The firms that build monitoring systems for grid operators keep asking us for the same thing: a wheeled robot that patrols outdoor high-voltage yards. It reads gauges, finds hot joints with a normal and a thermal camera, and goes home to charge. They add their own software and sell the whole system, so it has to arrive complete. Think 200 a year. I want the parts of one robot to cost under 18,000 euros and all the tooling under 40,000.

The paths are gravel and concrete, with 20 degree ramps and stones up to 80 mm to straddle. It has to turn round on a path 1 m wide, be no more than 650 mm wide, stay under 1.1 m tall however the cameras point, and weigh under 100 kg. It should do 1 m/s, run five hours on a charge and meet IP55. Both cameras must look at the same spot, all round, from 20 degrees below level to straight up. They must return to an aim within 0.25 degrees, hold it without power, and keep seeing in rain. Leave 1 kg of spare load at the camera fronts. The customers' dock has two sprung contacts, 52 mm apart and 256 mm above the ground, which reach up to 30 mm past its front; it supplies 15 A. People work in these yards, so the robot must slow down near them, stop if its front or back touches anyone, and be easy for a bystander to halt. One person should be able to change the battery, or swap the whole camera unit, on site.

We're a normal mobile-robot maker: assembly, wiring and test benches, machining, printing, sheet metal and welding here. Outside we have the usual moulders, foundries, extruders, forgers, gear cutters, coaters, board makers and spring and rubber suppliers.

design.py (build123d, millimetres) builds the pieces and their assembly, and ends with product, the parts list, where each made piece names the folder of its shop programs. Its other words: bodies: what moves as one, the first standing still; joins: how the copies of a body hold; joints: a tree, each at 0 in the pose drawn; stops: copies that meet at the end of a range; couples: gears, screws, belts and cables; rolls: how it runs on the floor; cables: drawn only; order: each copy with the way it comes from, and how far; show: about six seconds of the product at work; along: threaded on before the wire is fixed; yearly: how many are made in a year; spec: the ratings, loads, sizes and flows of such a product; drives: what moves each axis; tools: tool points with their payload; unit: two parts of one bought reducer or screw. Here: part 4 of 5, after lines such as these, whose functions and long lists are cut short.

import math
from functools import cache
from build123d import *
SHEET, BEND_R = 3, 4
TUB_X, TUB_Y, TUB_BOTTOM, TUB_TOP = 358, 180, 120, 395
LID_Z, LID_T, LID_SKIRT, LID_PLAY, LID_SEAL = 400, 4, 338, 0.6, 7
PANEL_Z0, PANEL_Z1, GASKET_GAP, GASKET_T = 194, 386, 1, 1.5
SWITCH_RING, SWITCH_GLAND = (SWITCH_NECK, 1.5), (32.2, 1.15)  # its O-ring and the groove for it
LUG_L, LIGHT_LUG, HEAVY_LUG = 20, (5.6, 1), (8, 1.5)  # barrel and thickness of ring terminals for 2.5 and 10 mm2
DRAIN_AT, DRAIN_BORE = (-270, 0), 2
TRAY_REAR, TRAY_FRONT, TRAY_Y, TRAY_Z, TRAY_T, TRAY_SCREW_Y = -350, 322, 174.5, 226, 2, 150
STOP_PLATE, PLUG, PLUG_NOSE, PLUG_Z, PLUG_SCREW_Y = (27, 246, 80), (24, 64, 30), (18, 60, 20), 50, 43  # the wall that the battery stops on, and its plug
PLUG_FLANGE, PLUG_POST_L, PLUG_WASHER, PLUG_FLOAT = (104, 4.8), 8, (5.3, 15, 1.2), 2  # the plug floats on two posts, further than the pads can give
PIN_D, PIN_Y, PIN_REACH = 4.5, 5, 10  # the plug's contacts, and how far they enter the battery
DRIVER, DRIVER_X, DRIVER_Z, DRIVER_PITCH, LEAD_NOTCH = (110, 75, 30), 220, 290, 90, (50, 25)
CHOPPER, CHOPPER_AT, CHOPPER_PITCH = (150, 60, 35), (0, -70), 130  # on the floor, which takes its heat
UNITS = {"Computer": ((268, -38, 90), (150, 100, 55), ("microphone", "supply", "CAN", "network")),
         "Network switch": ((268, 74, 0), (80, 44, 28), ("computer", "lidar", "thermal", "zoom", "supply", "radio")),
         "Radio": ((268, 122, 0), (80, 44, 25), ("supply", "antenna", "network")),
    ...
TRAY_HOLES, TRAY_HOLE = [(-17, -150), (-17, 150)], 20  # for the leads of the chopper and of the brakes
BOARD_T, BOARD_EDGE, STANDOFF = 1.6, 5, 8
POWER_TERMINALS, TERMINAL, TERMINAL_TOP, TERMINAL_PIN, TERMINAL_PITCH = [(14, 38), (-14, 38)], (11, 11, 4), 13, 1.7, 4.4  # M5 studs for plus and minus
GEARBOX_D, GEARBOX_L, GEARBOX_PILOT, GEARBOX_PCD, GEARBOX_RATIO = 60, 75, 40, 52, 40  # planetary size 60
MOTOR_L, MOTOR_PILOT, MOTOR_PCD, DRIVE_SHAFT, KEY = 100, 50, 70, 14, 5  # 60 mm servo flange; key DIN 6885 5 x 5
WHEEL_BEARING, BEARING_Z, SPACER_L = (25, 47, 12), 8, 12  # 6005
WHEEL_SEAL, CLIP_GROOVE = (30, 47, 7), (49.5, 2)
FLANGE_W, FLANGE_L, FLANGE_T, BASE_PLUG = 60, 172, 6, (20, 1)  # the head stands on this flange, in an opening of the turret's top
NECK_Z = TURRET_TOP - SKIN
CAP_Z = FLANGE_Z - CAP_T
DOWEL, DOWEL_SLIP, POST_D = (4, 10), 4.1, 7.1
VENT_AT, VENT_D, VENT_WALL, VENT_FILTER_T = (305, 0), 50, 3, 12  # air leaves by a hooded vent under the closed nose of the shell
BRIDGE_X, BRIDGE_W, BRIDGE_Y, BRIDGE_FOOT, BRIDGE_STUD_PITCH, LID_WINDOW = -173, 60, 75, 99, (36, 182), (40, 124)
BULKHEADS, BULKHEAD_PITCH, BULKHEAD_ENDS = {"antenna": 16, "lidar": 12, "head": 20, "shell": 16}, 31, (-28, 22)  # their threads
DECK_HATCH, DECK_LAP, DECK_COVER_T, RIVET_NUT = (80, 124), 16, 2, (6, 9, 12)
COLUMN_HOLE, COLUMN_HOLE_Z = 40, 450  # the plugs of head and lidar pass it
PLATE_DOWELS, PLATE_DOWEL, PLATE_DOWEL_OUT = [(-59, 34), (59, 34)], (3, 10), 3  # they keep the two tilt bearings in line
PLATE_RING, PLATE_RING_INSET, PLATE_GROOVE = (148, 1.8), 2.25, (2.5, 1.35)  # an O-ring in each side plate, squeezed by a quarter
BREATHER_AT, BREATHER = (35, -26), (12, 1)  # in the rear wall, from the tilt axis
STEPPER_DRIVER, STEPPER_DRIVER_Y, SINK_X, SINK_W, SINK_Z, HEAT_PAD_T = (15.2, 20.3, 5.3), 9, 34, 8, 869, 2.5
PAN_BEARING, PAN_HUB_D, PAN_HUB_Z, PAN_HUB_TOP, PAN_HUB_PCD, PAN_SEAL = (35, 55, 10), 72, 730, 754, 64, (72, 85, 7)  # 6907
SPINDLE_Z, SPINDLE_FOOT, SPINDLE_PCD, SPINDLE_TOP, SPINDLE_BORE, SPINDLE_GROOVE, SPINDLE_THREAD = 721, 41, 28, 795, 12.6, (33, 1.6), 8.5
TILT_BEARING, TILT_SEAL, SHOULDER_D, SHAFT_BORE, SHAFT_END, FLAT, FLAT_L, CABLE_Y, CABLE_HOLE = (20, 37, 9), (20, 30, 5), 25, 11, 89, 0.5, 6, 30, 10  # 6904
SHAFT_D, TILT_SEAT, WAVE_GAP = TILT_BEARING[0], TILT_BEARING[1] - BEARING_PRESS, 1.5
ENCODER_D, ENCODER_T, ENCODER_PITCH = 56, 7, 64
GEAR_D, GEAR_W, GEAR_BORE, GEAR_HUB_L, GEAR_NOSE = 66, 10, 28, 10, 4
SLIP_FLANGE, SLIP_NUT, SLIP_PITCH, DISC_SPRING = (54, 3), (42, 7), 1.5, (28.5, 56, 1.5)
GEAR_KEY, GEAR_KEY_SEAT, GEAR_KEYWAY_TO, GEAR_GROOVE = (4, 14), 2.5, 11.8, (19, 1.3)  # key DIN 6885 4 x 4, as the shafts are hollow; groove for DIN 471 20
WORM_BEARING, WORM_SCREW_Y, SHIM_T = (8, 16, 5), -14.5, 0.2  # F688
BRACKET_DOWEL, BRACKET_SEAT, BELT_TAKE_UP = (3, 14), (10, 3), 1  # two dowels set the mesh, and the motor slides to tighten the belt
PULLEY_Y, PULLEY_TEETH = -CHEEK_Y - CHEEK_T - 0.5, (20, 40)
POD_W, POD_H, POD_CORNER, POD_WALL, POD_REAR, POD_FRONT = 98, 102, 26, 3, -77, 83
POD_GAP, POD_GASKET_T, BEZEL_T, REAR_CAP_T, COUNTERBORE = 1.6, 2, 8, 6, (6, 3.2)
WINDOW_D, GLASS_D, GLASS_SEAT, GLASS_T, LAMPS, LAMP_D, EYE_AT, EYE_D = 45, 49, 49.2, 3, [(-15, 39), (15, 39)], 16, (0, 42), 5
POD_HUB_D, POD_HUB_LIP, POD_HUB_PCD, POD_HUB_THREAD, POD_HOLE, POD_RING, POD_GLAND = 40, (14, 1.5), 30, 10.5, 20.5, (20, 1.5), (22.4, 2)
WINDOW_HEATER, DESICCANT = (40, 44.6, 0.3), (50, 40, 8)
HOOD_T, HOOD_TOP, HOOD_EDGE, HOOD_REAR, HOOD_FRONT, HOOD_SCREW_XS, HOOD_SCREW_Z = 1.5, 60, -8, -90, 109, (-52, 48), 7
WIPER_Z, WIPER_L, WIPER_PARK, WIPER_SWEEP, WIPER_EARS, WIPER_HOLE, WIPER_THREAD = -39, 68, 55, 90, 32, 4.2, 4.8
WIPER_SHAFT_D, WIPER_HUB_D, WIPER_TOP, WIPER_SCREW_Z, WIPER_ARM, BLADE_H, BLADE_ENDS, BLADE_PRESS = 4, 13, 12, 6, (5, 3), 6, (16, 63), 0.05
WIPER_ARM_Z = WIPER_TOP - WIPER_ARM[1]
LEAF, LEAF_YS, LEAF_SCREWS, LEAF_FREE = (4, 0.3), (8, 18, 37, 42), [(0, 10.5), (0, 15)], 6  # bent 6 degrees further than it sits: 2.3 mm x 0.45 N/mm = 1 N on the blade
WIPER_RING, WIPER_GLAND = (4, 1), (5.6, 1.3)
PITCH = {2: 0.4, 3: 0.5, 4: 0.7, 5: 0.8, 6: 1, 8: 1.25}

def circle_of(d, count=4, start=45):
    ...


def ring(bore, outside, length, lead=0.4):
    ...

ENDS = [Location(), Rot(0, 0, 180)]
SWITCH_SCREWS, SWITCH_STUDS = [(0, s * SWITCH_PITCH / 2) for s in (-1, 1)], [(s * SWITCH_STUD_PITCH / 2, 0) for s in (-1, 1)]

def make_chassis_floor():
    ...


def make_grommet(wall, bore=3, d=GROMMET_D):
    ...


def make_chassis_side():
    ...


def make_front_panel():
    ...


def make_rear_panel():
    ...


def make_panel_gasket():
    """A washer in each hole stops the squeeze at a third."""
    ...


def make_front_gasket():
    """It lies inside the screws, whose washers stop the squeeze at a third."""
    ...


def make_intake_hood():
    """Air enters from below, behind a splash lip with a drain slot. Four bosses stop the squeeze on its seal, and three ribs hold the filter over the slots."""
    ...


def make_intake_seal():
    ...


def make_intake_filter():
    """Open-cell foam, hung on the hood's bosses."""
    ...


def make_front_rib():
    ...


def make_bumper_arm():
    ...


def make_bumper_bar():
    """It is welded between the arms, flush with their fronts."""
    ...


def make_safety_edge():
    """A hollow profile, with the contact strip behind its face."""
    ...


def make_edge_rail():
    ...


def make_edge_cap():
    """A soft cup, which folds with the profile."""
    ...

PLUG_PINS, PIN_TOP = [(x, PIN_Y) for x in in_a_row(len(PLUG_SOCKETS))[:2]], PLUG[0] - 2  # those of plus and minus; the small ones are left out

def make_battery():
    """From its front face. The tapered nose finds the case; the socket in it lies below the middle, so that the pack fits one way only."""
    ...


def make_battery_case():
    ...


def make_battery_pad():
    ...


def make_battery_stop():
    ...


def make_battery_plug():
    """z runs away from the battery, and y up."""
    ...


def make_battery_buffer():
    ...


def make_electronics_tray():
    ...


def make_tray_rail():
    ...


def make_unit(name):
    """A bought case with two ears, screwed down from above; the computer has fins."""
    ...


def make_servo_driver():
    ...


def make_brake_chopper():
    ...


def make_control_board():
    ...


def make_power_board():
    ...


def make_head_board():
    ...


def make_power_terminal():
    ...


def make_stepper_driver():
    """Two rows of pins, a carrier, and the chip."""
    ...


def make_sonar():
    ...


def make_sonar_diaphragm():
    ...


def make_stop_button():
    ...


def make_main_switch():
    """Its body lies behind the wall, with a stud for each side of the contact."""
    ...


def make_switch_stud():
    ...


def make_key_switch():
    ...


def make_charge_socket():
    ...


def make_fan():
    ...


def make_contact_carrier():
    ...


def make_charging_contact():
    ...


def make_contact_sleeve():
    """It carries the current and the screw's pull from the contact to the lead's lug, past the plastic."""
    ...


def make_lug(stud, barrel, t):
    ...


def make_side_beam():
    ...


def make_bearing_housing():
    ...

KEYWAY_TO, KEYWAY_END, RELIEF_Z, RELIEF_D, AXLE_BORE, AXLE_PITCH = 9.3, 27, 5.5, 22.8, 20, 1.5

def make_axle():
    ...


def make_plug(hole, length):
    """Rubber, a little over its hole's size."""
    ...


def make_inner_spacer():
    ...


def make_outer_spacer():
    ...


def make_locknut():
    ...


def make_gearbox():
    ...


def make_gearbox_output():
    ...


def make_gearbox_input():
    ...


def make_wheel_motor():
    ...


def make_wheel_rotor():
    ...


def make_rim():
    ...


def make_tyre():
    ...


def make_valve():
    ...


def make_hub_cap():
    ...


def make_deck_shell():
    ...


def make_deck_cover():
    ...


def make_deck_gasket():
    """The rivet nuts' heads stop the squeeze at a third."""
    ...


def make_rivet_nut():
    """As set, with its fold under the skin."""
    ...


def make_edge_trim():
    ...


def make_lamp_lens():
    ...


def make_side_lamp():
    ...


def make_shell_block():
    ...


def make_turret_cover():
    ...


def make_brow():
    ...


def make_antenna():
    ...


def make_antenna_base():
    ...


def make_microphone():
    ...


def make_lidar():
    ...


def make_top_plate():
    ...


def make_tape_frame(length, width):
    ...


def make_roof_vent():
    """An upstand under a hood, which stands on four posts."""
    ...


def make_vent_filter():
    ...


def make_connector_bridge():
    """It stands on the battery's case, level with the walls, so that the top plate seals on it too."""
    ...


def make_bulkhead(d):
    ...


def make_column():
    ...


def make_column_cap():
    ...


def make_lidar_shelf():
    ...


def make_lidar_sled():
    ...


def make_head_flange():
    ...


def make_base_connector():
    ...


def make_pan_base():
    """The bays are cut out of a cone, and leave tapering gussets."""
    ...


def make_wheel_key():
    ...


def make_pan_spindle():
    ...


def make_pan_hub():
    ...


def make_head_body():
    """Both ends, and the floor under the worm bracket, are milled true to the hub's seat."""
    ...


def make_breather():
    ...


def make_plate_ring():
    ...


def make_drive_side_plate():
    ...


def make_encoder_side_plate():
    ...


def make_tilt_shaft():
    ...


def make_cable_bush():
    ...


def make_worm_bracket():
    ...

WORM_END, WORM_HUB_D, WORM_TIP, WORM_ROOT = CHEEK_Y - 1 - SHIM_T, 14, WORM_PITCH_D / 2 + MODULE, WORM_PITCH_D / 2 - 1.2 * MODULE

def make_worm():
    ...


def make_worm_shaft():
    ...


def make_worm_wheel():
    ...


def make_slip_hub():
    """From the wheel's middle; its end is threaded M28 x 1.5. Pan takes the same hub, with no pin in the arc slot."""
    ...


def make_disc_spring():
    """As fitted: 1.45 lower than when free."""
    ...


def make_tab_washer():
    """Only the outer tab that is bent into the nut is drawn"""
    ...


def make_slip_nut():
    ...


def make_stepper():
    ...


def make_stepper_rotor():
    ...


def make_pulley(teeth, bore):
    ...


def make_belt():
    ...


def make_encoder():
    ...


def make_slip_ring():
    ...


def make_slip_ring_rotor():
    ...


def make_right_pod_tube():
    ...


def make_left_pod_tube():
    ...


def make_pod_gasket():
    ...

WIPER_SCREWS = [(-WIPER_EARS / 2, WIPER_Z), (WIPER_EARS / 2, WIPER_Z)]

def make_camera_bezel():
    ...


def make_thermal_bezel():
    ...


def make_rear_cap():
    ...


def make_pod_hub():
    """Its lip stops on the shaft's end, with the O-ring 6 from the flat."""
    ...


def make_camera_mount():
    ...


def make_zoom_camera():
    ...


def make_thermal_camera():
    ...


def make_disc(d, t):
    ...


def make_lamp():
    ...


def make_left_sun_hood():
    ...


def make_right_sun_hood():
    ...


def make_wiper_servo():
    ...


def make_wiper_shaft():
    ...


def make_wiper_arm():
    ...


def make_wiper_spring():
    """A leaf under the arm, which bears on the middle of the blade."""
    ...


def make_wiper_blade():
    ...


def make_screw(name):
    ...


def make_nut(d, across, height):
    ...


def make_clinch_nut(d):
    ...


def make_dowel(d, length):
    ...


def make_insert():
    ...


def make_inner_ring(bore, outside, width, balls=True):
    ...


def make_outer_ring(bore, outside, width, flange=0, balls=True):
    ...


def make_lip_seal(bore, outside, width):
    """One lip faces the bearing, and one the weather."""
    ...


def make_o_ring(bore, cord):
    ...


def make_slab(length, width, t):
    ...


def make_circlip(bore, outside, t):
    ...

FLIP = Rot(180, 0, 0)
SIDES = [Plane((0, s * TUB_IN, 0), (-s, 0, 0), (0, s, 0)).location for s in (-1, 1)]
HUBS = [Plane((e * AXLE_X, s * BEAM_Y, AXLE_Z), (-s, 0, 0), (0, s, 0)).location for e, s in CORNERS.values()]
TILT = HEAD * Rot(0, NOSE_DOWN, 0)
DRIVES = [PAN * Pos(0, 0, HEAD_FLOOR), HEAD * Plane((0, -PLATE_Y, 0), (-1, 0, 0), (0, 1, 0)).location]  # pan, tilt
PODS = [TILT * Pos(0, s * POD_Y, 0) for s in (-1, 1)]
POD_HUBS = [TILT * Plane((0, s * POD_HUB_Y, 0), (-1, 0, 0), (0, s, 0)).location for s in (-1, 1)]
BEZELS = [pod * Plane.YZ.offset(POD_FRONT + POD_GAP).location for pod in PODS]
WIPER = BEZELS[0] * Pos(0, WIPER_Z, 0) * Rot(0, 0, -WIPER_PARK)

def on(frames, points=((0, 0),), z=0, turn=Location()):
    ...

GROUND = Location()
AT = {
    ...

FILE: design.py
    "Camera window": on(BEZELS[0], z=BEZEL_T), "Thermal window": on(BEZELS[1], z=BEZEL_T), "Camera lamp": on(BEZELS[0], LAMPS, BEZEL_T), "Light sensor": on(BEZELS[0], [EYE_AT], BEZEL_T),
    "Right sun hood": PODS[:1], "Left sun hood": PODS[1:],
    "Hood screw": [pod * Pos(x, s * (POD_W / 2 + HOOD_T), HOOD_SCREW_Z) * Rot(-90 * s, 0, 0) for pod, s in zip(PODS, (-1, 1)) for x in HOOD_SCREW_XS],
    "Wiper servo": on(BEZELS[0], [(0, WIPER_Z)]), "Servo screw": on(BEZELS[0], WIPER_SCREWS, -2, FLIP), "Wiper shaft": [WIPER], "Wiper ring": on(WIPER, z=WIPER_GLAND[1] / 2),
    "Wiper arm": on(WIPER, z=BEZEL_T), "Wiper blade": on(WIPER, z=BEZEL_T), "Wiper set screw": on(WIPER, [(0, -WIPER_HUB_D / 2)], BEZEL_T + WIPER_SCREW_Z, Rot(90, 0, 0)),
    "Wiper spring": on(WIPER, z=BEZEL_T), "Spring screw": on(WIPER, LEAF_SCREWS, BEZEL_T + WIPER_ARM_Z - LEAF[1], FLIP),
}
# Screws in metal go in with medium threadlocker; those that pass an outer wall have sealant under the head
SCREWS = {
    "Panel screw": "ISO7380 M5x10", "Rib screw": "ISO10642 M4x10", "Fan screw": "ISO7380 M4x25", "Carrier screw": "ISO4762 M4x12", "Contact screw": "ISO10642 M5x35",
    "Edge screw": "ISO7380 M4x16", "Bumper screw": "ISO7380 M6x16", "Driver screw": "ISO7380 M4x10", "Tray screw": "ISO7380 M5x12",
    "Unit screw": "ISO7380 M4x8", "Board screw": "ISO4762 M3x6", "Beam screw": "ISO7380 M6x20", "Gearbox screw": "ISO10642 M5x16", "Motor screw": "ISO4762 M5x16",
    "Housing screw": "ISO4762 M8x20", "Wheel screw": "ISO7380 M8x20", "Lid screw": "ISO7380 M5x12", "Column screw": "ISO4762 M6x12", "Shell screw": "ISO4762 M5x12",
    "Turret screw": "ISO7380 M5x10", "Lidar screw": "ISO10642 M5x12", "Base screw": "ISO4762 M6x16", "Spindle screw": "ISO4762 M4x12", "Pan hub screw": "ISO4762 M4x30",
    "Plate screw": "ISO10642 M3x12", "Pan encoder screw": "ISO10642 M3x12", "Tilt encoder screw": "ISO10642 M3x20", "Bracket screw": "ISO7380 M4x10",
    "Worm set screw": "ISO4026 M3x4", "Stepper screw": "ISO7380 M3x10", "Large pulley screw": "ISO4026 M3x5", "Small pulley screw": "ISO4026 M3x5",
    "Pod hub screw": "ISO7380 M4x12", "Pod set screw": "ISO4026 M6x12", "Mount screw": "ISO7380 M3x25", "Pod screw": "ISO4762 M3x12", "Hood screw": "ISO7380 M3x5",
    "Servo screw": "ISO4762 M3x6", "Wiper set screw": "ISO4026 M3x5", "Spring screw": "ISO4762 M2x3", "Earth screw": "ISO7380 M5x12", "Chopper screw": "ISO7380 M4x10",
    "Case screw": "ISO7380 M5x16", "Stop screw": "ISO7380 M5x16", "Plug screw": "ISO7380 M5x8", "Buffer screw": "ISO7380 M6x12", "Sled screw": "ISO4762 M5x16", "Head screw": "ISO7380 M6x16",
    "Middle screw": "ISO7380 M5x10", "Switch screw": "ISO7380 M4x10", "Cover screw": "ISO7380 M4x12",
}


def placed(name, piece=None):
    piece = piece or make_screw(SCREWS[name])
    return [place * piece for place in AT[name]]


if __name__ == "__main__":
    assembly = Compound(children=[
        *placed("Chassis floor", make_chassis_floor()),  # Chassis floor
        *placed("Chassis side", make_chassis_side()),  # Chassis side
        *placed("Grommet", make_grommet(SHEET)),  # Grommet
        *placed("Drain plug", make_grommet(SHEET, DRAIN_BORE)),  # Drain plug
        *placed("Earth screw"),  # Earth screw
        *placed("Earth lug", make_lug(5, *HEAVY_LUG)),  # Earth lug
        *placed("Earth nut", make_nut(5, 8, 4.7)),  # Earth nut
        *placed("Panel nut", make_clinch_nut(5)),  # Panel nut
        *placed("Lid nut", make_clinch_nut(5)),  # Lid nut
        *placed("Bumper nut", make_clinch_nut(6)),  # Bumper nut
        *placed("Panel gasket", make_panel_gasket()),  # Panel gasket
        *placed("Front gasket", make_front_gasket()),  # Front gasket
        *placed("Panel washer", ring(5.3, 10, GASKET_GAP, 0)),  # Panel washer
        *placed("Front panel", make_front_panel()),  # Front panel
        *placed("Rear panel", make_rear_panel()),  # Rear panel
        *placed("Panel screw"),  # Panel screw
        *placed("Middle screw"),  # Middle screw
        *placed("Front rib", make_front_rib()),  # Front rib
        *placed("Rib screw"),  # Rib screw
        *placed("Sonar", make_sonar()),  # Sonar
        *placed("Sonar diaphragm", make_sonar_diaphragm()),  # Sonar diaphragm
        *placed("Main switch", make_main_switch()),  # Main switch
        *placed("Switch stud", make_switch_stud()),  # Switch stud
        *placed("Switch ring", make_o_ring(*SWITCH_RING)),  # Switch ring
        *placed("Switch screw"),  # Switch screw
        *placed("Switch lug", make_lug(6, *HEAVY_LUG)),  # Switch lug
        *placed("Switch nut", make_nut(6, 10, 5.2)),  # Switch nut
        *placed("Charge socket", make_charge_socket()),  # Charge socket
        *placed("Key switch", make_key_switch()),  # Key switch
        *placed("Sonar nut", make_nut(22, 30, 6)),  # Sonar nut
        *placed("Fitting nut", make_nut(22, 30, 6)),  # Fitting nut
        *placed("Fan", make_fan()),  # Fan
        *placed("Fan screw"),  # Fan screw
        *placed("Intake hood", make_intake_hood()),  # Intake hood
        *placed("Intake seal", make_intake_seal()),  # Intake seal
        *placed("Intake filter", make_intake_filter()),  # Intake filter
        *placed("Contact carrier", make_contact_carrier()),  # Contact carrier
        *placed("Carrier screw"),  # Carrier screw
        *placed("Charging contact", make_charging_contact()),  # Charging contact
        *placed("Contact screw"),  # Contact screw
        *placed("Contact sleeve", make_contact_sleeve()),  # Contact sleeve
        *placed("Contact lug", make_lug(5, *LIGHT_LUG)),  # Contact lug
        *placed("Contact nut", make_nut(5, 8, 4.7)),  # Contact nut
        *placed("Bumper arm", make_bumper_arm()),  # Bumper arm
        *placed("Bumper bar", make_bumper_bar()),  # Bumper bar
        *placed("Safety edge", make_safety_edge()),  # Safety edge
        *placed("Edge rail", make_edge_rail()),  # Edge rail
        *placed("Edge cap", make_edge_cap()),  # Edge cap
        *placed("Edge screw"),  # Edge screw
        *placed("Bumper screw"),  # Bumper screw
        *placed("Battery", make_battery()),  # Battery
        *placed("Battery case", make_battery_case()),  # Battery case
        *placed("Battery pad", make_battery_pad()),  # Battery pad
        *placed("Case screw"),  # Case screw
        *placed("Battery stop", make_battery_stop()),  # Battery stop
        *placed("Stop screw"),  # Stop screw
        *placed("Battery plug", make_battery_plug()),  # Battery plug
        *placed("Plug pin", make_dowel(PIN_D, PIN_TOP + PLUG_NOSE[0] + PIN_REACH)),  # Plug pin
        *placed("Plug post", ring(5, POST_D, PLUG_POST_L, 0)),  # Plug post
        *placed("Plug washer", ring(*PLUG_WASHER, 0)),  # Plug washer
        *placed("Plug screw"),  # Plug screw
        *placed("Battery buffer", make_battery_buffer()),  # Battery buffer
        *placed("Buffer screw"),  # Buffer screw
        *placed("Servo driver", make_servo_driver()),  # Servo driver
        *placed("Driver screw"),  # Driver screw
        *placed("Brake chopper", make_brake_chopper()),  # Brake chopper
        *placed("Chopper screw"),  # Chopper screw
        *placed("Electronics tray", make_electronics_tray()),  # Electronics tray
        *placed("Tray rail", make_tray_rail()),  # Tray rail
        *placed("Tray screw"),  # Tray screw
        *placed("Tray grommet", make_grommet(TRAY_T, 15, TRAY_HOLE)),  # Tray grommet
        *placed("Computer", make_unit("Computer")),  # Computer
        *placed("Network switch", make_unit("Network switch")),  # Network switch
        *placed("Radio", make_unit("Radio")),  # Radio
        *placed("Inertial unit", make_unit("Inertial unit")),  # Inertial unit
        *placed("Converter", make_unit("Converter")),  # Converter
        *placed("Contactor", make_unit("Contactor")),  # Contactor
        *placed("Precharge relay", make_unit("Precharge relay")),  # Precharge relay
        *placed("Safety relay", make_unit("Safety relay")),  # Safety relay
        *placed("Fuse box", make_unit("Fuse box")),  # Fuse box
        *placed("Unit screw"),  # Unit screw
        *placed("Unit nut", make_clinch_nut(4)),  # Unit nut
        *placed("Standoff", ring(3, 4.2, STANDOFF, 0)),  # Standoff
        *placed("Control board", make_control_board()),  # Control board
        *placed("Power board", make_power_board()),  # Power board
        *placed("Power terminal", make_power_terminal()),  # Power terminal
        *placed("Power lug", make_lug(5, *HEAVY_LUG)),  # Power lug
        *placed("Terminal nut", make_nut(5, 8, 4.7)),  # Terminal nut
        *placed("Board screw"),  # Board screw
        *placed("Side beam", make_side_beam()),  # Side beam
        *placed("Beam nut", make_clinch_nut(6)),  # Beam nut
        *placed("Beam screw"),  # Beam screw
        *placed("Gearbox", make_gearbox()),  # Gearbox
        *placed("Gearbox output", make_gearbox_output()),  # Gearbox output
        *placed("Gearbox input", make_gearbox_input()),  # Gearbox input
        *placed("Gearbox screw"),  # Gearbox screw
        *placed("Wheel motor", make_wheel_motor()),  # Wheel motor
        *placed("Wheel rotor", make_wheel_rotor()),  # Wheel rotor
        *placed("Motor screw"),  # Motor screw
        *placed("Bearing housing", make_bearing_housing()),  # Bearing housing
        *placed("Housing screw"),  # Housing screw
        *placed("Wheel bearing outer", make_outer_ring(*WHEEL_BEARING, balls=False)),  # Wheel bearing outer
        *placed("Wheel bearing inner", make_inner_ring(*WHEEL_BEARING, balls=False)),  # Wheel bearing inner
        *placed("Outer spacer", make_outer_spacer()),  # Outer spacer
        *placed("Inner spacer", make_inner_spacer()),  # Inner spacer
        *placed("Housing circlip", make_circlip(42, CLIP_GROOVE[0], 1.75)),  # Housing circlip
        *placed("Wheel seal", make_lip_seal(*WHEEL_SEAL)),  # Wheel seal
        *placed("Axle", make_axle()),  # Axle
        *placed("Axle plug", make_plug(AXLE_BORE, 4)),  # Axle plug
        *placed("Locknut", make_locknut()),  # Locknut
        *placed("Rim", make_rim()),  # Rim
        *placed("Tyre", make_tyre()),  # Tyre
        *placed("Valve", make_valve()),  # Valve
        *placed("Wheel screw"),  # Wheel screw
        *placed("Hub cap", make_hub_cap()),  # Hub cap
        *placed("Top plate", make_top_plate()),  # Top plate
        *placed("Lid screw"),  # Lid screw
        *placed("Column nut", make_clinch_nut(6)),  # Column nut
        *placed("Lid seal", make_tape_frame(2 * TUB_X, 2 * TUB_Y - 2)),  # Lid seal
        *placed("Window seal", make_tape_frame(*[size + 2 * LID_SEAL for size in LID_WINDOW])),  # Window seal
        *placed("Roof vent", make_roof_vent()),  # Roof vent
        *placed("Vent filter", make_vent_filter()),  # Vent filter
        *placed("Vent nut", make_nut(VENT_D, 57, 5)),  # Vent nut
        *placed("Connector bridge", make_connector_bridge()),  # Connector bridge
        *placed("Bridge stud", make_dowel(4, 10)),  # Bridge stud
        *placed("Bridge nut", make_nut(4, 7, 3.2)),  # Bridge nut
        *placed("Antenna bulkhead", make_bulkhead(BULKHEADS["antenna"])),  # Antenna bulkhead
        *placed("Bulkhead", make_bulkhead(BULKHEADS["shell"])),  # Bulkhead
        *placed("Bulkhead nut", make_nut(BULKHEADS["shell"], 20, 4)),  # Bulkhead nut
        *placed("Lidar bulkhead", make_bulkhead(BULKHEADS["lidar"])),  # Lidar bulkhead
        *placed("Lidar bulkhead nut", make_nut(BULKHEADS["lidar"], 15, 4)),  # Lidar bulkhead nut
        *placed("Head bulkhead", make_bulkhead(BULKHEADS["head"])),  # Head bulkhead
        *placed("Head bulkhead nut", make_nut(BULKHEADS["head"], 24, 4)),  # Head bulkhead nut
        *placed("Column", make_column()),  # Column
        *placed("Column grommet", make_grommet(SHEET, COLUMN_HOLE - 6, COLUMN_HOLE)),  # Column grommet
        *placed("Column cap", make_column_cap()),  # Column cap
        *placed("Lidar shelf", make_lidar_shelf()),  # Lidar shelf
        *placed("Column screw"),  # Column screw
        *placed("Turret post", ring(5, POST_D, NECK_Z - CAP_Z, 0)),  # Turret post
        *placed("Cap dowel", make_dowel(*DOWEL)),  # Cap dowel
        *placed("Shelf dowel", make_dowel(*DOWEL)),  # Shelf dowel
        *placed("Shelf nut", make_clinch_nut(5)),  # Shelf nut
        *placed("Deck shell", make_deck_shell()),  # Deck shell
        *placed("Deck cover", make_deck_cover()),  # Deck cover
        *placed("Deck gasket", make_deck_gasket()),  # Deck gasket
        *placed("Cover nut", make_rivet_nut()),  # Cover nut
        *placed("Cover screw"),  # Cover screw
        *placed("Edge trim", make_edge_trim()),  # Edge trim
        *placed("Lamp lens", make_lamp_lens()),  # Lamp lens
        *placed("Side lamp", make_side_lamp()),  # Side lamp
        *placed("Shell block", make_shell_block()),  # Shell block
        *placed("Block insert", make_insert()),  # Block insert
        *placed("Shell screw"),  # Shell screw
        *placed("Antenna", make_antenna()),  # Antenna
        *placed("Antenna base", make_antenna_base()),  # Antenna base
        *placed("Antenna nut", make_nut(16, 20, 4)),  # Antenna nut
        *placed("Microphone", make_microphone()),  # Microphone
        *placed("Stop button", make_stop_button()),  # Stop button
        *placed("Stop nut", make_nut(22, 30, 6)),  # Stop nut
        *placed("Turret cover", make_turret_cover()),  # Turret cover
        *placed("Brow", make_brow()),  # Brow
        *placed("Turret screw"),  # Turret screw
        *placed("Lidar", make_lidar()),  # Lidar
        *placed("Lidar screw"),  # Lidar screw
        *placed("Lidar sled", make_lidar_sled()),  # Lidar sled
        *placed("Sled screw"),  # Sled screw
        *placed("Head flange", make_head_flange()),  # Head flange
        *placed("Head screw"),  # Head screw
        *placed("Base connector", make_base_connector()),  # Base connector
        *placed("Base dowel", make_dowel(*DOWEL)),  # Base dowel
        *placed("Pan base", make_pan_base()),  # Pan base
        *placed("Base screw"),  # Base screw
        *placed("Pan seal", make_lip_seal(*PAN_SEAL)),  # Pan seal
        *placed("Pan spindle", make_pan_spindle()),  # Pan spindle
        *placed("Spindle screw"),  # Spindle screw
        *placed("Spindle circlip", make_circlip(SPINDLE_GROOVE[0], 40.5, 1.5)),  # Spindle circlip
        *placed("Pan bearing inner", make_inner_ring(*PAN_BEARING)),  # Pan bearing inner
        *placed("Pan bearing outer", make_outer_ring(*PAN_BEARING)),  # Pan bearing outer
        *placed("Pan hub", make_pan_hub()),  # Pan hub
        *placed("Pan hub screw"),  # Pan hub screw
        *placed("Slip ring", make_slip_ring()),  # Slip ring
        *placed("Slip ring rotor", make_slip_ring_rotor()),  # Slip ring rotor
        *placed("Head body", make_head_body()),  # Head body
        *placed("Head board", make_head_board()),  # Head board
        *placed("Stepper driver", make_stepper_driver()),  # Stepper driver
        *placed("Heat pad", make_slab(SINK_W, SINK_W, HEAT_PAD_T)),  # Heat pad
        *placed("Breather", make_breather()),  # Breather
        *placed("Drive side plate", make_drive_side_plate()),  # Drive side plate
        *placed("Encoder side plate", make_encoder_side_plate()),  # Encoder side plate
        *placed("Plate screw"),  # Plate screw
        *placed("Plate dowel", make_dowel(*PLATE_DOWEL)),  # Plate dowel
        *placed("Plate ring", make_plate_ring()),  # Plate ring
        *placed("Encoder", make_encoder()),  # Encoder
        *placed("Encoder ring", ring(SHOULDER_D + 0.04, 32, ENCODER_T)),  # Encoder ring
        *placed("Pan encoder screw"),  # Pan encoder screw
        *placed("Tilt encoder screw"),  # Tilt encoder screw
        *placed("Worm bracket", make_worm_bracket()),  # Worm bracket
        *placed("Bracket screw"),  # Bracket screw
        *placed("Bracket dowel", make_dowel(*BRACKET_DOWEL)),  # Bracket dowel
        *placed("Worm bearing outer", make_outer_ring(*WORM_BEARING, 1)),  # Worm bearing outer
        *placed("Worm bearing inner", make_inner_ring(*WORM_BEARING)),  # Worm bearing inner
        *placed("Worm", make_worm()),  # Worm
        *placed("Worm shim", ring(WORM_BEARING[0] + 0.1, 10, SHIM_T, 0)),  # Worm shim
        *placed("Worm shaft", make_worm_shaft()),  # Worm shaft
        *placed("Worm set screw"),  # Worm set screw
        *placed("Worm wheel", make_worm_wheel()),  # Worm wheel
        *placed("Slip hub", make_slip_hub()),  # Slip hub
        *placed("Disc spring", make_disc_spring()),  # Disc spring
        *placed("Tab washer", make_tab_washer()),  # Tab washer
        *placed("Slip nut", make_slip_nut()),  # Slip nut
        *placed("Tilt stop pin", make_dowel(*DOWEL)),  # Tilt stop pin
        *placed("Wheel key", make_wheel_key()),  # Wheel key
        *placed("Wheel circlip", make_circlip(GEAR_GROOVE[0], 23, 1.2)),  # Wheel circlip
        *placed("Stepper", make_stepper()),  # Stepper
        *placed("Stepper rotor", make_stepper_rotor()),  # Stepper rotor
        *placed("Stepper screw"),  # Stepper screw
        *placed("Large pulley", make_pulley(PULLEY_TEETH[1], WORM_BEARING[0])),  # Large pulley
        *placed("Large pulley screw"),  # Large pulley screw
        *placed("Small pulley", make_pulley(PULLEY_TEETH[0], 5)),  # Small pulley
        *placed("Small pulley screw"),  # Small pulley screw
        *placed("Belt", make_belt()),  # Belt
        *placed("Tilt shaft", make_tilt_shaft()),  # Tilt shaft
        *placed("Cable bush", make_cable_bush()),  # Cable bush
        *placed("Wave washer", ring(SHAFT_D + 0.2, SHOULDER_D - 0.2, WAVE_GAP, 0)),  # Wave washer
        *placed("Tilt bearing outer", make_outer_ring(*TILT_BEARING)),  # Tilt bearing outer
        *placed("Tilt bearing inner", make_inner_ring(*TILT_BEARING)),  # Tilt bearing inner
        *placed("Tilt seal", make_lip_seal(*TILT_SEAL)),  # Tilt seal
        *placed("Right pod tube", make_right_pod_tube()),  # Right pod tube
        *placed("Left pod tube", make_left_pod_tube()),  # Left pod tube
        *placed("Pod hub", make_pod_hub()),  # Pod hub
        *placed("Pod ring", make_o_ring(*POD_RING)),  # Pod ring
        *placed("Pod hub screw"),  # Pod hub screw
        *placed("Pod set screw"),  # Pod set screw
        *placed("Camera mount", make_camera_mount()),  # Camera mount
        *placed("Mount screw"),  # Mount screw
        *placed("Zoom camera", make_zoom_camera()),  # Zoom camera
        *placed("Thermal camera", make_thermal_camera()),  # Thermal camera
        *placed("Pod gasket", make_pod_gasket()),  # Pod gasket
        *placed("Camera bezel", make_camera_bezel()),  # Camera bezel
        *placed("Thermal bezel", make_thermal_bezel()),  # Thermal bezel
        *placed("Rear cap", make_rear_cap()),  # Rear cap
        *placed("Pod screw"),  # Pod screw
        *placed("Camera window", make_disc(GLASS_D, GLASS_T)),  # Camera window
        *placed("Thermal window", make_disc(GLASS_D, GLASS_T)),  # Thermal window
        *placed("Window heater", ring(*WINDOW_HEATER, 0)),  # Window heater
        *placed("Desiccant", make_slab(*DESICCANT)),  # Desiccant
        *placed("Camera lamp", make_lamp()),  # Camera lamp
        *placed("Light sensor", make_disc(EYE_D - 0.1, 10)),  # Light sensor
        *placed("Right sun hood", make_right_sun_hood()),  # Right sun hood
        *placed("Left sun hood", make_left_sun_hood()),  # Left sun hood
        *placed("Hood screw"),  # Hood screw
        *placed("Wiper servo", make_wiper_servo()),  # Wiper servo
        *placed("Servo screw"),  # Servo screw
        *placed("Wiper shaft", make_wiper_shaft()),  # Wiper shaft
        *placed("Wiper ring", make_o_ring(*WIPER_RING)),  # Wiper ring
        *placed("Wiper arm", make_wiper_arm()),  # Wiper arm
        *placed("Wiper spring", make_wiper_spring()),  # Wiper spring
        *placed("Spring screw"),  # Spring screw
        *placed("Wiper blade", make_wiper_blade()),  # Wiper blade
        *placed("Wiper set screw"),  # Wiper set screw
    ])


# ---- The product
def copies(name, part=0, parts=1):
    """The copies of a piece, or the share of one wheel, side or drive."""
    each = len(AT[name]) // parts
    return [f"{name}-{part * each + k + 1}" for k in range(each)]

def several(names, part=0, parts=1):
    return [copy for name in names.split(", ") for copy in copies(name, part, parts)]


def joined(name, host, how):
    """Each copy with the copy of the host that it belongs to."""
    return [[copy, f"{host}-{k * len(AT[host]) // len(AT[name]) + 1}", how] for k, copy in enumerate(copies(name))]


def way(frame, direction=(0, 0, 1)):
    return [round(v, 6) + 0 for v in (frame * Pos(*direction)).position - frame.position]


def frame_of(copy):
    name, _, number = copy.rpartition("-")
    return AT[name][int(number) - 1]


def put(name, part=0, parts=1, travel=40, along=(0, 0, 1), single=False):
    """Steps that bring copies in along their own axis: those that come the same way go together."""
    steps = {}
    for copy in copies(name, part, parts):
        direction = way(frame_of(copy), along)
        steps.setdefault(copy if single else tuple(direction), {"put": [], "from": direction, "travel": travel})["put"].append(copy)
    return list(steps.values())


def come(names, *moves, frame=GROUND):
    """One step; the moves lead from its place outward."""
    names, moves = names if isinstance(names, list) else [names], [way(frame, move) for move in moves]
    if len(moves) == 1:
        return [{"put": names, "from": list(Vector(moves[0]).normalized()), "travel": round(Vector(moves[0]).length, 1)}]
    return [{"put": names, "path": moves} if moves else {"put": names}]


def group(name, *steps):
    return [{"group": name, "steps": sum(steps, [])}]


def bearing(name, k):
    return [f"{name} outer-{k + 1}", f"{name} inner-{k + 1}"]


BELOW = (0, 0, -1)


def hub_steps(k):
    return group(f"hub {k + 1}", come(f"Bearing housing-{k + 1}"), come(bearing("Wheel bearing", 2 * k), (0, 0, 55), frame=HUBS[k]), put("Outer spacer", k, 4), put("Inner spacer", k, 4),
                 come(bearing("Wheel bearing", 2 * k + 1), (0, 0, 30), frame=HUBS[k]), put("Housing circlip", k, 4), put("Wheel seal", k, 4), put("Axle", k, 4, 70), put("Axle plug", k, 4), put("Locknut", k, 4, along=BELOW))


def gearmotor_steps(k):
    return (group(f"motor {k + 1}", come(several("Wheel motor, Wheel rotor", k, 4)))
            + group(f"gearmotor {k + 1}", come(several("Gearbox, Gearbox input, Gearbox output", k, 4)), come(f"@motor {k + 1}", (0, 0, -40), frame=HUBS[k]), put("Motor screw", k, 4, 110)))


def beam_steps(s):
    ks = (2 * s, 2 * s + 1)
    return (sum((hub_steps(k) + gearmotor_steps(k) for k in ks), [])
            + group(f"beam {s + 1}", come(f"Side beam-{s + 1}"), *[come(f"@gearmotor {k + 1}", (0, 0, -45), frame=HUBS[k]) + put("Gearbox screw", k, 4) + come(f"@hub {k + 1}", (0, 0, 40), frame=HUBS[k]) + put("Housing screw", k, 4, 200) for k in ks]))


def wheel_steps(k):
    return group(f"wheel {k + 1}", come(f"Rim-{k + 1}"), put("Valve", k, 4), put("Tyre", k, 4, 80))


def drive_steps(k):
    drive = DRIVES[k]
    return group(f"worm drive {k + 1}", come(f"Worm bracket-{k + 1}"),
                 come(bearing("Worm bearing", 2 * k), (0, -8, 0), (30, 0, 0), frame=drive), come(bearing("Worm bearing", 2 * k + 1), (0, 8, 0), (30, 0, 0), frame=drive),
                 come(f"Worm-{k + 1}", (30, 0, 0), frame=drive), come(copies("Worm shim", k, 2), (30, 0, 0), frame=drive), come(f"Worm shaft-{k + 1}", (0, -70, 0), frame=drive), put("Worm set screw", k, 2),
                 come(several("Stepper, Stepper rotor", k, 2), (0, 55, 0), frame=drive), put("Stepper screw", k, 2), put("Large pulley", k, 2), put("Large pulley screw", k, 2),
                 put("Small pulley", k, 2), put("Small pulley screw", k, 2), [{"put": [f"Belt-{k + 1}"], "in_place": "wound"}])  # the endless belt is looped on with the motor slid in


def slip_steps(k):
    """The nut is run down flush with the hub, the slip tried with a torque wrench, and a tab of the washer bent into the nut."""
    return group(f"worm wheel {k + 1}", come(f"Slip hub-{k + 1}"), put("Worm wheel", k, 2), put("Disc spring", k, 2), put("Tab washer", k, 2), put("Slip nut", k, 2))


def pod_steps(k, side, front):
    """A pod is built on the bench, all but its rear cap."""
    return (group(f"pod hub {k + 1}", come(f"Pod hub-{k + 1}"), put("Pod ring", k, 2, along=BELOW)) + group(f"rear cap {k + 1}", come(f"Rear cap-{k + 1}"), put("Desiccant", k, 2))
            + group(f"{side.lower()} pod", come(f"{side} pod tube-1"), come(f"@pod hub {k + 1}", (0, 0, 15), (110, 0, 0), frame=POD_HUBS[k]), put("Pod hub screw", k, 2),
                    come(f"Camera mount-{k + 1}", (110, 0, 0), frame=TILT), come(("Zoom camera-1", "Thermal camera-1")[k], (120, 0, 0), frame=TILT), put("Mount screw", k, 2),
                    put("Pod gasket", k, 4), come(front, (50, 0, 0), frame=TILT), put("Pod screw", k, 4), come(f"{side} sun hood-1", (0, 0, 40)), put("Hood screw", k, 2)))


def bumper_steps(k):
    return group(f"bumper {k + 1}", come(f"Bumper bar-{k + 1}"), come(copies("Bumper arm", k, 2), (-30, 0, 0), frame=ENDS[k]),
                 come(several("Safety edge, Edge rail, Edge cap", k, 2), (40, 0, 0), frame=ENDS[k]), put("Edge screw", k, 2))


def sonar_steps(ks):
    return sum((come(several("Sonar, Sonar diaphragm", k, 4), (0, 0, 45), frame=AT["Sonar"][k]) + put("Sonar nut", k, 4, 35) for k in ks), [])


def side_steps(s):
    return group(f"side {s + 1}", come(f"Chassis side-{s + 1}"), put("Lid nut", s, 2), put("Beam nut", s, 2))


HEAD_STEPS = [
    *drive_steps(0), *drive_steps(1), *slip_steps(0), *slip_steps(1),
    *group("tilt shaft", come("Tilt shaft-1"), put("Wheel key", 1, 2, along=(-1, 0, 0)), put("Cable bush", travel=10)), *group("head board", come("Head board-1"), put("Stepper driver"), put("Heat pad")),
    *group("pan bearing", come("Pan hub-1"), come(bearing("Pan bearing", 0), (0, 0, 30)), come(bearing("Pan bearing", 1), (0, 0, 30)), put("Pan spindle", travel=70, along=BELOW), put("Spindle circlip", travel=45),
           put("Wheel key", 0, 2, along=(-1, 0, 0))),
    *group("neck", come("Pan base-1"), put("Pan seal"), put("Base dowel", along=BELOW)),
    *group("flange", come("Head flange-1"), put("Base connector", along=BELOW)),  # the connector is screwed in before the slip ring's leads are joined to it
    *group("wiper arm", come("Wiper arm-1"), put("Wiper spring", along=BELOW), put("Spring screw"), put("Wiper blade", along=BELOW)),
    *group("tilt drive", come("Drive side plate-1"), come(bearing("Tilt bearing", 0), (0, 20, 0)), put("Tilt seal", 0, 2), put("Tilt stop pin"), put("Plate ring", 0, 2, along=BELOW), come("@worm wheel 2", (0, 30, 0)),
           come("@tilt shaft", (0, 70, 0)), come("@worm drive 2", (-60, 0, 0)), put("Bracket dowel", 1, 2, along=BELOW), put("Bracket screw", 1, 2)),
    *group("tilt encoder", come("Encoder side plate-1"), come(bearing("Tilt bearing", 1), (0, -20, 0)), put("Tilt seal", 1, 2), put("Plate ring", 1, 2, along=BELOW),
           come(several("Encoder, Encoder ring", 1, 2), (0, -20, 0)), put("Tilt encoder screw")),
    *group("camera front", come("Camera bezel-1"), put("Camera window"), put("Window heater", 0, 2), put("Camera lamp"), put("Light sensor"), put("Wiper ring", along=BELOW), come(["Wiper servo-1", "Wiper shaft-1"], (-30, 0, 0), frame=TILT), put("Servo screw"),
           come("@wiper arm", (30, 0, 0), frame=TILT), put("Wiper set screw")),
    *group("thermal front", come("Thermal bezel-1"), put("Thermal window"), put("Window heater", 1, 2)), *pod_steps(0, "Right", "@camera front"), *pod_steps(1, "Left", "@thermal front"),
    *group("head", come("Head body-1"), put("Plate dowel"), put("Breather"), come(several("Encoder, Encoder ring", 0, 2), (0, 0, 5), (0, -110, 0)), put("Pan encoder screw"), come("@pan bearing", (0, 0, -50)), put("Pan hub screw"),
           come("@worm wheel 1", (0, 0, 30), (0, -110, 0)), come("Wheel circlip-1", (0, 0, 10), (0, -90, 0)), come(["Slip ring-1", "Slip ring rotor-1"], (0, 0, 30), (0, -90, 0)),
           come("@worm drive 1", (4, 0, 0), (0, -100, 0)), put("Bracket dowel", 0, 2, along=BELOW), put("Bracket screw", 0, 2), come("@neck", (0, 0, -40)), put("Spindle screw"),
           come("@flange", (0, 0, -40)), put("Base screw"), come("@head board", (0, 130, 0)),
           come("@tilt drive", (0, -160, 0)), put("Wave washer", travel=50), come("@tilt encoder", (0, 50, 0)), put("Plate screw"))]
LID_STEPS = [
    *group("shelf", come("Lidar shelf-1"), put("Shelf nut")), *group("cap", come("Column cap-1"), put("Turret post", along=BELOW)),
    *group("column", come("Column-1"), come("@shelf", (120, 0, 0)), come("@cap", (0, 0, 40)), put("Shelf dowel", travel=20), put("Cap dowel"), put("Column grommet", travel=10)),
    *group("shell", come("Deck shell-1"), come("Edge trim-1", (0, -20, 0)), come("Edge trim-2", (0, 20, 0)), put("Lamp lens", travel=20), put("Side lamp", travel=20), put("Shell block", travel=130, along=BELOW), put("Block insert"),
           put("Cover nut"), come(several("Antenna, Antenna base"), (0, 0, 40)), put("Antenna nut"), put("Stop button", travel=55), put("Stop nut", travel=55), put("Microphone", along=BELOW, travel=15)),
    *group("turret", come("Turret cover-1"), come("Brow-1", (60, 0, 0))), *group("deck cover", come("Deck cover-1"), put("Deck gasket", along=BELOW)),
    *group("lidar", come("Lidar sled-1"), put("Lidar"), put("Lidar screw")),
    *group("lid", come("Top plate-1"), put("Column nut"), put("Lid seal", along=BELOW, travel=80), come(several("Roof vent, Vent filter"), (0, 0, 40)), put("Vent nut"), put("Window seal", 0, 2, 80, BELOW), put("Window seal", 1, 2),
           come("@column", (0, 0, 40)), put("Column screw"), come("@shell", (0, 0, 420)), put("Shell screw"), come("@lidar", (0, 0, 8), (180, 0, 0)), put("Sled screw", travel=160),
           come("@turret", (0, 0, 220)), put("Turret screw"),
           # The head's lead is drawn up out of the column and plugged; the head is screwed down before its pods go on, and their leads are plugged from behind
           come("@head", (0, 0, 50)), put("Head screw", travel=180), come("@right pod", (0, -30, 0)), come("@left pod", (0, 30, 0)), put("Pod set screw", travel=90),
           put("Pod gasket", 1, 2), *[come(f"@rear cap {k}", (-40, 0, 0), frame=TILT) for k in (1, 2)], put("Pod screw", 1, 2))]
CHASSIS_STEPS = [
    *beam_steps(0), *beam_steps(1), *sum((wheel_steps(k) for k in range(4)), []),
    *group("floor", come("Chassis floor-1"), put("Panel nut"), put("Bumper nut")), *side_steps(0), *side_steps(1),
    *group("power board", come("Power board-1"), put("Power terminal")),
    *group("tray", come("Electronics tray-1"), put("Standoff", along=BELOW), put("Unit nut"), put("Tray grommet"), *[put(name) for name in UNITS], put("Unit screw"), put("Control board"), come("@power board", (0, 0, 40)),
           put("Board screw"), put("Power lug"), put("Terminal nut")),
    *group("battery stop", come("Battery stop-1"), put("Plug post", along=BELOW), come(several("Battery plug, Plug pin"), (40, 0, 0)), put("Plug washer"), put("Plug screw")),
    *group("bridge", come("Connector bridge-1"), put("Head bulkhead"), put("Head bulkhead nut"), put("Antenna bulkhead"), put("Bulkhead"), put("Bulkhead nut"), put("Lidar bulkhead"), put("Lidar bulkhead nut")),
    *group("battery case", come("Battery case-1"), put("Bridge stud", along=BELOW, travel=150), put("Battery pad", along=(-1, 0, 0), travel=310), come("@bridge", (0, 0, 40)), put("Bridge nut")),
    *group("main switch", come(several("Main switch, Switch stud")), put("Switch ring"), put("Switch lug"), put("Switch nut")),
    *group("front panel", come("Front panel-1"), put("Front rib"), put("Rib screw"), sonar_steps((0, 1)), put("Front gasket", along=BELOW), put("Panel washer", 0, 2, along=BELOW)),
    *group("contacts", come("Contact carrier-1"), put("Charging contact"), put("Contact sleeve", along=BELOW), put("Contact screw", travel=55)),
    *group("rear panel", come("Rear panel-1"), put("Fan"), put("Intake seal"), put("Intake filter"), put("Intake hood"), put("Fan screw"), come("@contacts", (-40, 0, 0)), put("Carrier screw"), put("Contact lug"), put("Contact nut"),
           put("Battery buffer"), put("Buffer screw"), put("Panel gasket", along=BELOW, travel=55), put("Panel washer", 1, 2, along=BELOW)),
    *bumper_steps(0), *bumper_steps(1),
    *come("@floor"), *put("Brake chopper"), *put("Chopper screw"), *come("@side 1", (0, -40, 0)), *put("Tray rail", travel=200), *come("@side 2", (0, 40, 0)), *put("Grommet", travel=10), *put("Drain plug", travel=10), *put("Earth screw"), *put("Earth lug"), *put("Earth nut"),
    *come("@beam 1", (0, -200, 0)), *come("@beam 2", (0, 200, 0)), *put("Beam screw"),
    *come("@tray", (0, 0, 190)), *put("Tray screw", travel=180), *come("@battery stop", (0, 0, 180)), *put("Stop screw", travel=180), *come("@battery case", (0, 0, 180)), *put("Case screw", travel=180),
    *sonar_steps((2, 3)), *put("Charge socket"), *put("Key switch", travel=55), *put("Fitting nut", travel=45), *come("@main switch", (30, 0, 0), (0, 0, 100)), *put("Switch screw"),
    *[step for s in (0, 1) for step in come(copies("Servo driver", s, 2), (0, 4, 0), (0, 0, -6), (0, 160, 0), frame=SIDES[s])], *put("Driver screw"),
    *come("@bumper 1", (0, 0, -80)), *come("@bumper 2", (0, 0, -80)), *put("Bumper screw"),
    # The box is wired up to the bridge while it is open. The lid's four leads are plugged from above, through the deck's hatch; then the battery slides home, and both panels close the box
    *come("@lid", (0, 0, 120)), *put("Lid screw"), *come("@deck cover", (0, 0, 40)), *put("Cover screw"),
    *come("Battery-1", (-420, 0, 0)), *come("@front panel", (50, 0, 0)), *come("@rear panel", (-60, 0, 0)), *put("Panel screw"), *put("Middle screw"),
    *[step for k in range(4) for step in come(f"@wheel {k + 1}", (0, 0, 60), frame=HUBS[k])], *put("Wheel screw"), *put("Hub cap")]

WHITE, BLACK, BRIGHT = "white paint", "black paint", "aluminium"
SHEET_AL, BAR_AL, PROFILE_AL, STAINLESS = "aluminium 5052-H32", "aluminium 6061-T6", "aluminium 6063-T6", "stainless steel 303"
MADE = {
    "Chassis floor": (SHEET_AL, BLACK), "Chassis side": (SHEET_AL, BLACK), "Front panel": (SHEET_AL, BLACK), "Rear panel": (SHEET_AL, BLACK), "Panel gasket": ("foam", "black foam"),  # closed-cell EPDM
    "Front gasket": ("foam", "black foam"), "Deck gasket": ("foam", "black foam"), "Intake filter": ("foam", "black foam"),
    "Deck cover": (SHEET_AL, WHITE), "Intake hood": ("ASA", "black plastic"), "Connector bridge": (SHEET_AL, BRIGHT),
    "Tray rail": (BAR_AL, BLACK), "Battery stop": (SHEET_AL, BRIGHT), "Contact sleeve": ("brass C360", "nickel"),
    "Front rib": (BAR_AL, BLACK), "Bumper arm": ("structural steel S355", BLACK), "Bumper bar": ("mild steel S235", BLACK), "Battery case": (SHEET_AL, BRIGHT),
    "Electronics tray": (SHEET_AL, BRIGHT), "Contact carrier": ("ASA", "black plastic"), "Charging contact": ("copper", "nickel"),
    "Control board": ("FR4", "green plastic"), "Power board": ("FR4", "green plastic"), "Head board": ("FR4", "green plastic"),
    "Side beam": (BAR_AL, BLACK), "Bearing housing": (BAR_AL, BLACK), "Axle": ("alloy steel 42CrMo4", "zinc steel"), "Inner spacer": ("free-cutting steel 11SMnPb30", "steel"), "Outer spacer": ("free-cutting steel 11SMnPb30", "steel"),
    "Rim": ("aluminium A356", "#aeb6c0 paint"), "Hub cap": (BAR_AL, "chrome"),
    "Top plate": (SHEET_AL, BLACK), "Column": (SHEET_AL, BLACK), "Column cap": (SHEET_AL, BLACK), "Lidar shelf": (SHEET_AL, BLACK), "Lidar sled": (SHEET_AL, BLACK), "Head flange": (SHEET_AL, WHITE),
    "Deck shell": ("ASA", "white plastic"), "Edge trim": ("ASA", "white plastic"), "Lamp lens": ("acrylic", "#2a2496 plastic"), "Shell block": ("ASA", "white plastic"), "Turret cover": ("ASA", "white plastic"), "Brow": ("ASA", "white plastic"),
    "Pan base": (BAR_AL, WHITE), "Pan spindle": (STAINLESS, "stainless steel"), "Pan hub": (BAR_AL, BRIGHT), "Head body": (PROFILE_AL, WHITE), "Drive side plate": (BAR_AL, WHITE), "Encoder side plate": (BAR_AL, WHITE),
    "Tilt shaft": (STAINLESS, "stainless steel"), "Worm bracket": (BAR_AL, BRIGHT), "Worm shaft": (STAINLESS, "stainless steel"), "Slip hub": ("steel C45", "steel"), "Wiper spring": ("stainless spring steel 301", "stainless steel"),
    "Right pod tube": (PROFILE_AL, WHITE), "Left pod tube": (PROFILE_AL, WHITE), "Pod hub": (BAR_AL, BRIGHT), "Camera mount": (BAR_AL, BRIGHT), "Pod gasket": ("rubber EPDM", "black rubber"),
    "Camera bezel": (BAR_AL, WHITE), "Thermal bezel": (BAR_AL, WHITE), "Rear cap": (BAR_AL, WHITE), "Right sun hood": (SHEET_AL, WHITE), "Left sun hood": (SHEET_AL, WHITE), "Wiper arm": (BAR_AL, BRIGHT),
}


def threads(d, points, z0, z1, pitch=None, male=False):
    return [{"male": male, "d": d, "pitch": pitch or PITCH[d], "from": [*p, z0], "to": [*p, z1]} for p in points]


def bought(name, grams, finish, holes=(), **more):
    return {"bought": name, "grams": grams, "finish": finish, **({"threads": holes} if holes else {}), **more}


def set_screw_hole(d, outside, bore, z):
    return [{"male": False, "d": d, "pitch": PITCH[d], "from": [outside / 2, 0, z], "to": [bore / 2, 0, z]}]


MIDDLE = [(0, 0)]
M22, M22_NUT = threads(22, MIDDLE, 0, -12, 1.5, True), threads(22, MIDDLE, 0, 6, 1.5)
GEARBOX = "planetary gearbox size 60, two stages, 40:1, 45 N m peak"
SERVO = "servo motor 60 frame, 36 V 200 W 3000 rpm 0.64 N m, with 2500-line encoder and a spring brake of 0.64 N m, 24 V 7 W"
STEPPER_NAME, ENCODER_NAME = "stepper motor NEMA 17 x 40, 1.2 A, 0.42 N m", "hollow-shaft absolute encoder, 14 bit, bore 25, 3.3 V"
SLIP_RING, WIPER_SERVO, SONAR = "capsule slip ring 12.5, 18 ways of 1.5 A, for Ethernet", "geared micro servo 5 V, 0.3 N m, sealed shaft", "ultrasonic range sensor M22, 24 V, IP67"
VENT, DRAWER_PLUG = "hooded vent M50 x 1.5 with gasket and open-cell filter, IP55", "floating drawer connector, 2 contacts of 75 A and 3 for CAN"
SAFETY_EDGE, STUB = "rubber safety edge 26 x 26 x 568 with contact strip, tapped rail of tempered steel and end caps; it switches at 3 mm, and gives 13 more", "stub antenna 2.4 and 5 GHz, 110 long, with M16 bulkhead"
ISOLATOR = "rotary battery main switch 48 V 100 A, with two M6 studs, IP65"
SHANK, NUT = ({name: threads(d, MIDDLE, 0, end, 1, end < 0) for name, d in BULKHEADS.items()} for end in (-12, 4))
BOUGHT = {
    **{name: {"bought": size, "finish": "stainless steel"} for name, size in SCREWS.items()},
    "Middle screw": {"bought": SCREWS["Middle screw"], "finish": "blackened steel"},
    **{name: {"bought": "CLINCH M5"} for name in ("Panel nut", "Lid nut", "Shelf nut")}, **{name: {"bought": "CLINCH M6"} for name in ("Bumper nut", "Column nut", "Beam nut")},
    **{name: {"bought": "ISO2338 {}x{}".format(*DOWEL)} for name in ("Cap dowel", "Shelf dowel", "Base dowel", "Tilt stop pin")}, "Bracket dowel": {"bought": "ISO2338 {}x{}".format(*BRACKET_DOWEL)},
    "Plate dowel": {"bought": "ISO2338 {}x{}".format(*PLATE_DOWEL)},
    "Unit nut": {"bought": "CLINCH M4"}, "Bridge stud": {"bought": "STUD M4x10"}, "Bridge nut": {"bought": "ISO4032 M4"}, "Switch nut": {"bought": "ISO4032 M6"},
    "Plug post": {"bought": f"STANDOFF M5x{PLUG_POST_L}"}, "Turret post": {"bought": f"STANDOFF M5x{NECK_Z - CAP_Z}"},
    "Worm": bought("worm of a matched set, module 1.25, one start, 40 mm centres, hardened and ground, bore 8", 43, "steel", set_screw_hole(3, WORM_HUB_D, WORM_BEARING[0], WORM_SCREW_Y), material="alloy steel 42CrMo4"),
    "Worm wheel": bought("throated worm wheel of a matched set, module 1.25, 50 teeth, 40 mm centres, bore 28, greased for life", 220, "bronze", material="phosphor bronze"),
    "Disc spring": bought("disc spring DIN 2093 C 56, 56 x 28.5 x 1.5, 3.45 high when free, 2600 N at 2", 21, "blackened steel", material="spring steel"),
    "Slip nut": bought("slotted locknut DIN 70852 M28 x 1.5", 40, "steel", threads(GEAR_BORE, MIDDLE, 0, SLIP_NUT[1], SLIP_PITCH)), "Wheel key": bought("parallel key DIN 6885 A 4 x 4 x 14", 1.7, "steel", material="steel C45"),
    "Tab washer": bought("tab washer DIN 70952 A 28, 28 x 36 x 1", 4, "steel", material="steel DC01"),
    "Wheel circlip": bought("retaining clip for shafts, DIN 471 20 x 1.2", 1.3, "blackened steel", material="spring steel", flexible=True),
    "Plate ring": bought("O-ring {} x {}".format(*PLATE_RING), 1.4, "black rubber", material="rubber EPDM"),
    "Breather": bought("membrane breather M12 x 1 with gasket, 1 l/min at 7 kPa, IP67", 4, "grey plastic", threads(BREATHER[0], MIDDLE, 0, -7, BREATHER[1], True)),
    "Desiccant": bought("self-adhesive silica gel pack 10 g", 11, "white plastic"), "Window heater": bought("self-limiting PTC foil ring 12 V 1.5 W, 50 C, self-adhesive", 0.3, "#101012 plastic"),
    "Stepper driver": bought("stepper driver carrier DRV8825, 1.5 A a phase bare and 2.2 A cooled", 3, "#4b2a7a plastic"),
    "Heat pad": bought("thermal gap pad 8 x 8 x 2.5, 3 W/m K, tacky below and with a slip film on top", 0.5, "grey rubber", material="silicone"),
    "Battery pad": bought("self-adhesive polyurethane foam pad 50 x 25 x 3 with a PTFE face", 1.5, "black foam", material="foam"), "Plug washer": bought("large washer ISO 7093 M5", 1.4, "stainless steel"),
    "Window seal": bought("self-adhesive EPDM foam tape 7 x 7, 360 long", 2.5, "black foam", material="foam"), "Intake seal": bought("self-adhesive EPDM foam tape 3 x 1.5", 0.2, "black foam", material="foam"),
    "Cover nut": bought("closed blind rivet nut M4 for plastics", 0.9, "aluminium", threads(4, MIDDLE, GASKET_GAP, 1 - RIVET_NUT[2]), set=True),
    "Panel washer": {"bought": "ISO7089 M5"}, **{name: {"bought": "ORING {}x{}".format(*size)} for name, size in (("Pod ring", POD_RING), ("Wiper ring", WIPER_RING), ("Switch ring", SWITCH_RING))},
    "Worm shim": bought("shim 8 x 10, 0.1 to 0.3 thick, chosen to take up the end play", 0.05, "steel"),
    "Wave washer": bought("wave spring washer 20 x 25, 3 high when free, 60 N at 1.5", 0.8, "steel", material="spring steel"),
    "Lid seal": bought("self-adhesive EPDM foam tape 7 x 7", 15, "black foam", material="foam"),
    "Battery buffer": bought("rubber buffer 25 x 40, tapped M6", 28, "black rubber", threads(6, MIDDLE, 0, 10), material="rubber NR"),
    "Drain plug": bought("breather drain for an 8 mm hole, bore 2", 0.5, "black rubber", material="rubber EPDM"), "Axle plug": bought("end cap seal 20 x 4", 2, "black rubber", material="rubber NBR"),
    "Roof vent": bought(VENT, 44, "black plastic", threads(VENT_D, MIDDLE, 0, -14, 1.5, True)), "Vent filter": bought(VENT, 1, "black foam", material="foam"),
    "Vent nut": bought("gland nut M50 x 1.5", 6, "black plastic", threads(VENT_D, MIDDLE, 0, 5, 1.5)),
    "Bulkhead": bought("bulkhead connector M16 with gasket and angled back, 8 ways of 4 A, IP67", 22, "nickel", SHANK["shell"]), "Bulkhead nut": bought("bulkhead nut M16 x 1", 5, "nickel", NUT["shell"]),
    "Lidar bulkhead": bought("Y-coded bulkhead connector M12 with gasket and angled back, for 24 V and Ethernet, IP67", 16, "nickel", SHANK["lidar"]), "Lidar bulkhead nut": bought("bulkhead nut M12 x 1", 3, "nickel", NUT["lidar"]),
    "Head bulkhead": bought("hybrid bulkhead connector M20 with gasket and angled back, for the head's lead, IP67", 40, "nickel", SHANK["head"]), "Head bulkhead nut": bought("bulkhead nut M20 x 1", 6, "nickel", NUT["head"]),
    "Antenna bulkhead": bought("coaxial bulkhead connector M16 with gasket and gas-tube surge arrester, IP67", 30, "nickel", SHANK["antenna"]),
    "Base connector": bought("keyed hybrid connector M20, for 24 V 4 A, CAN, stop line, earth and two Ethernet lines, IP67", 45, "nickel", threads(BASE_PLUG[0], MIDDLE, FLANGE_T, 0, BASE_PLUG[1], True)),
    "Contact lug": bought("ring terminal M5 for 2.5 mm2", 2, "nickel", material="copper"),
    **{name: bought(f"ring terminal M{stud} for 10 mm2", 5, "nickel", material="copper") for name, stud in (("Switch lug", 6), ("Power lug", 5), ("Earth lug", 5))},
    "Power terminal": bought("solder terminal with an M5 stud, 85 A", 6, "nickel", threads(5, MIDDLE, TERMINAL[2], TERMINAL_TOP, male=True), material="brass C360"),
    "Standoff": {"bought": "STANDOFF M3x8"}, "Block insert": {"bought": "INSERT M5x8"}, **{name: {"bought": "ISO4032 M5"} for name in ("Contact nut", "Earth nut", "Terminal nut")},
    "Wheel bearing outer": {"bought": "BEARING 6005"}, "Wheel bearing inner": {"bought": "BEARING 6005"},
    **{f"{name} {part}": bought(kind, grams * share, "steel") for name, kind, grams in (("Pan bearing", "ball bearing 6907-2RS, 35 x 55 x 10", 74), ("Tilt bearing", "ball bearing 6904-2RS, 20 x 37 x 9", 36),
       ("Worm bearing", "flanged ball bearing F688-2RS, 8 x 16 x 5", 4)) for part, share in (("outer", 0.75), ("inner", 0.25))},
    "Housing circlip": bought("retaining clip for bores, DIN 472 47 x 1.75", 7, "blackened steel", material="spring steel", flexible=True), "Spindle circlip": bought("retaining clip for shafts, DIN 471 35 x 1.5", 4, "blackened steel", material="spring steel", flexible=True),
    "Wheel seal": bought("double-lip shaft seal 30 x 47 x 7", 13, "black rubber", material="rubber NBR"), "Pan seal": bought("double-lip shaft seal 72 x 85 x 7", 22, "black rubber", material="rubber NBR"),
    "Tilt seal": bought("double-lip shaft seal 20 x 30 x 5", 4, "black rubber", material="rubber NBR"), "Locknut": bought("bearing locknut KM5, M25 x 1.5, self-locking", 25, "steel", threads(WHEEL_BEARING[0], MIDDLE, 0, 7, AXLE_PITCH)),
    "Gearbox": bought(GEARBOX, 880, "aluminium", threads(5, circle_of(GEARBOX_PCD, start=0), 0, -10) + threads(5, circle_of(MOTOR_PCD), -GEARBOX_L, 12 - GEARBOX_L)),
    "Gearbox output": bought(GEARBOX, 150, "steel"), "Gearbox input": bought(GEARBOX, 70, "steel"), "Wheel motor": bought(SERVO, 1050, "black paint"), "Wheel rotor": bought(SERVO, 250, "steel"),
    "Tyre": bought("tubeless pneumatic tyre 70/70-9, 330 x 72, block tread", 1250, "#2b2b2b rubber", material="rubber NR"), "Valve": bought("snap-in tyre valve for an 8.8 mm hole", 6, "black rubber", material="rubber EPDM"),
    "Servo driver": bought("servo driver 24 to 60 V, 10 A, 25 A peak, CAN, with safe torque off, quick-stop, forward-limit and reverse-limit inputs", 280, "#30343a paint", threads(4, [(-DRIVER_PITCH / 2, 0), (DRIVER_PITCH / 2, 0)], 0, 8)),
    "Brake chopper": bought("brake chopper 45.5 V with a 4.7 ohm 250 W resistor", 420, "aluminium", threads(4, [(-CHOPPER_PITCH / 2, 0), (CHOPPER_PITCH / 2, 0)], 0, 8)),
    "Battery": bought("lithium iron phosphate battery pack 36 V 40 Ah, 60 A, with protection board, fuse, thermistor, CAN gauge, handle and drawer socket", 12500, "#2a4f8f plastic"),
    "Battery plug": bought(DRAWER_PLUG, 76, "black plastic"), "Plug pin": bought(DRAWER_PLUG, 7, "nickel", material="copper"),
    "Computer": bought("fanless computer 24 V 35 W", 1300, "#3a3d42 paint"), "Network switch": bought("Ethernet switch, 5 ports, 24 V 3 W", 220, "grey paint"),
    "Radio": bought("wireless bridge 802.11n, 24 V 6 W", 180, "grey paint"), "Inertial unit": bought("inertial measuring unit 5 V 0.5 W, with 3.3 V logic", 45, "orange paint"),
    "Converter": bought("DC converter 36 V to 24 V, 10 A", 380, "aluminium"), "Contactor": bought("DC contactor 80 A with mirror contact, coil 24 V 3 W", 260, "black plastic"),
    "Precharge relay": bought("precharge relay with a 47 ohm 25 W resistor, coil 24 V 1 W", 70, "black plastic"),
    "Safety relay": bought("configurable safety relay 24 V, two channels, with two inputs for edges, delayed outputs and four brake outputs of 0.5 A", 260, "yellow plastic"),
    "Fuse box": bought("fuse box 58 V with plus and minus bars of 100 A: ways of 10, 2 and 1 A, and ways of 20 A for the dock and 15 A for the socket, each with a blocking diode of its rating", 210, "black plastic"),
    "Key switch": bought("key switch 22 mm: tow, run and sprung reset, IP65", 60, "black plastic", M22), "Stop nut": bought("panel nut M22 x 1.5", 3, "black plastic", M22_NUT),
    "Sonar": bought(SONAR, 30, "black plastic", M22), "Sonar diaphragm": bought(SONAR, 2, "white plastic"), "Sonar nut": bought("panel nut M22 x 1.5", 3, "black plastic", M22_NUT),
    "Stop button": bought("emergency stop button 22 mm, latching, two closed contacts, IP65", 55, "red plastic", M22),
    "Main switch": bought(ISOLATOR, 140, "black plastic", threads(4, SWITCH_SCREWS, -SHEET, -SHEET - 9)),
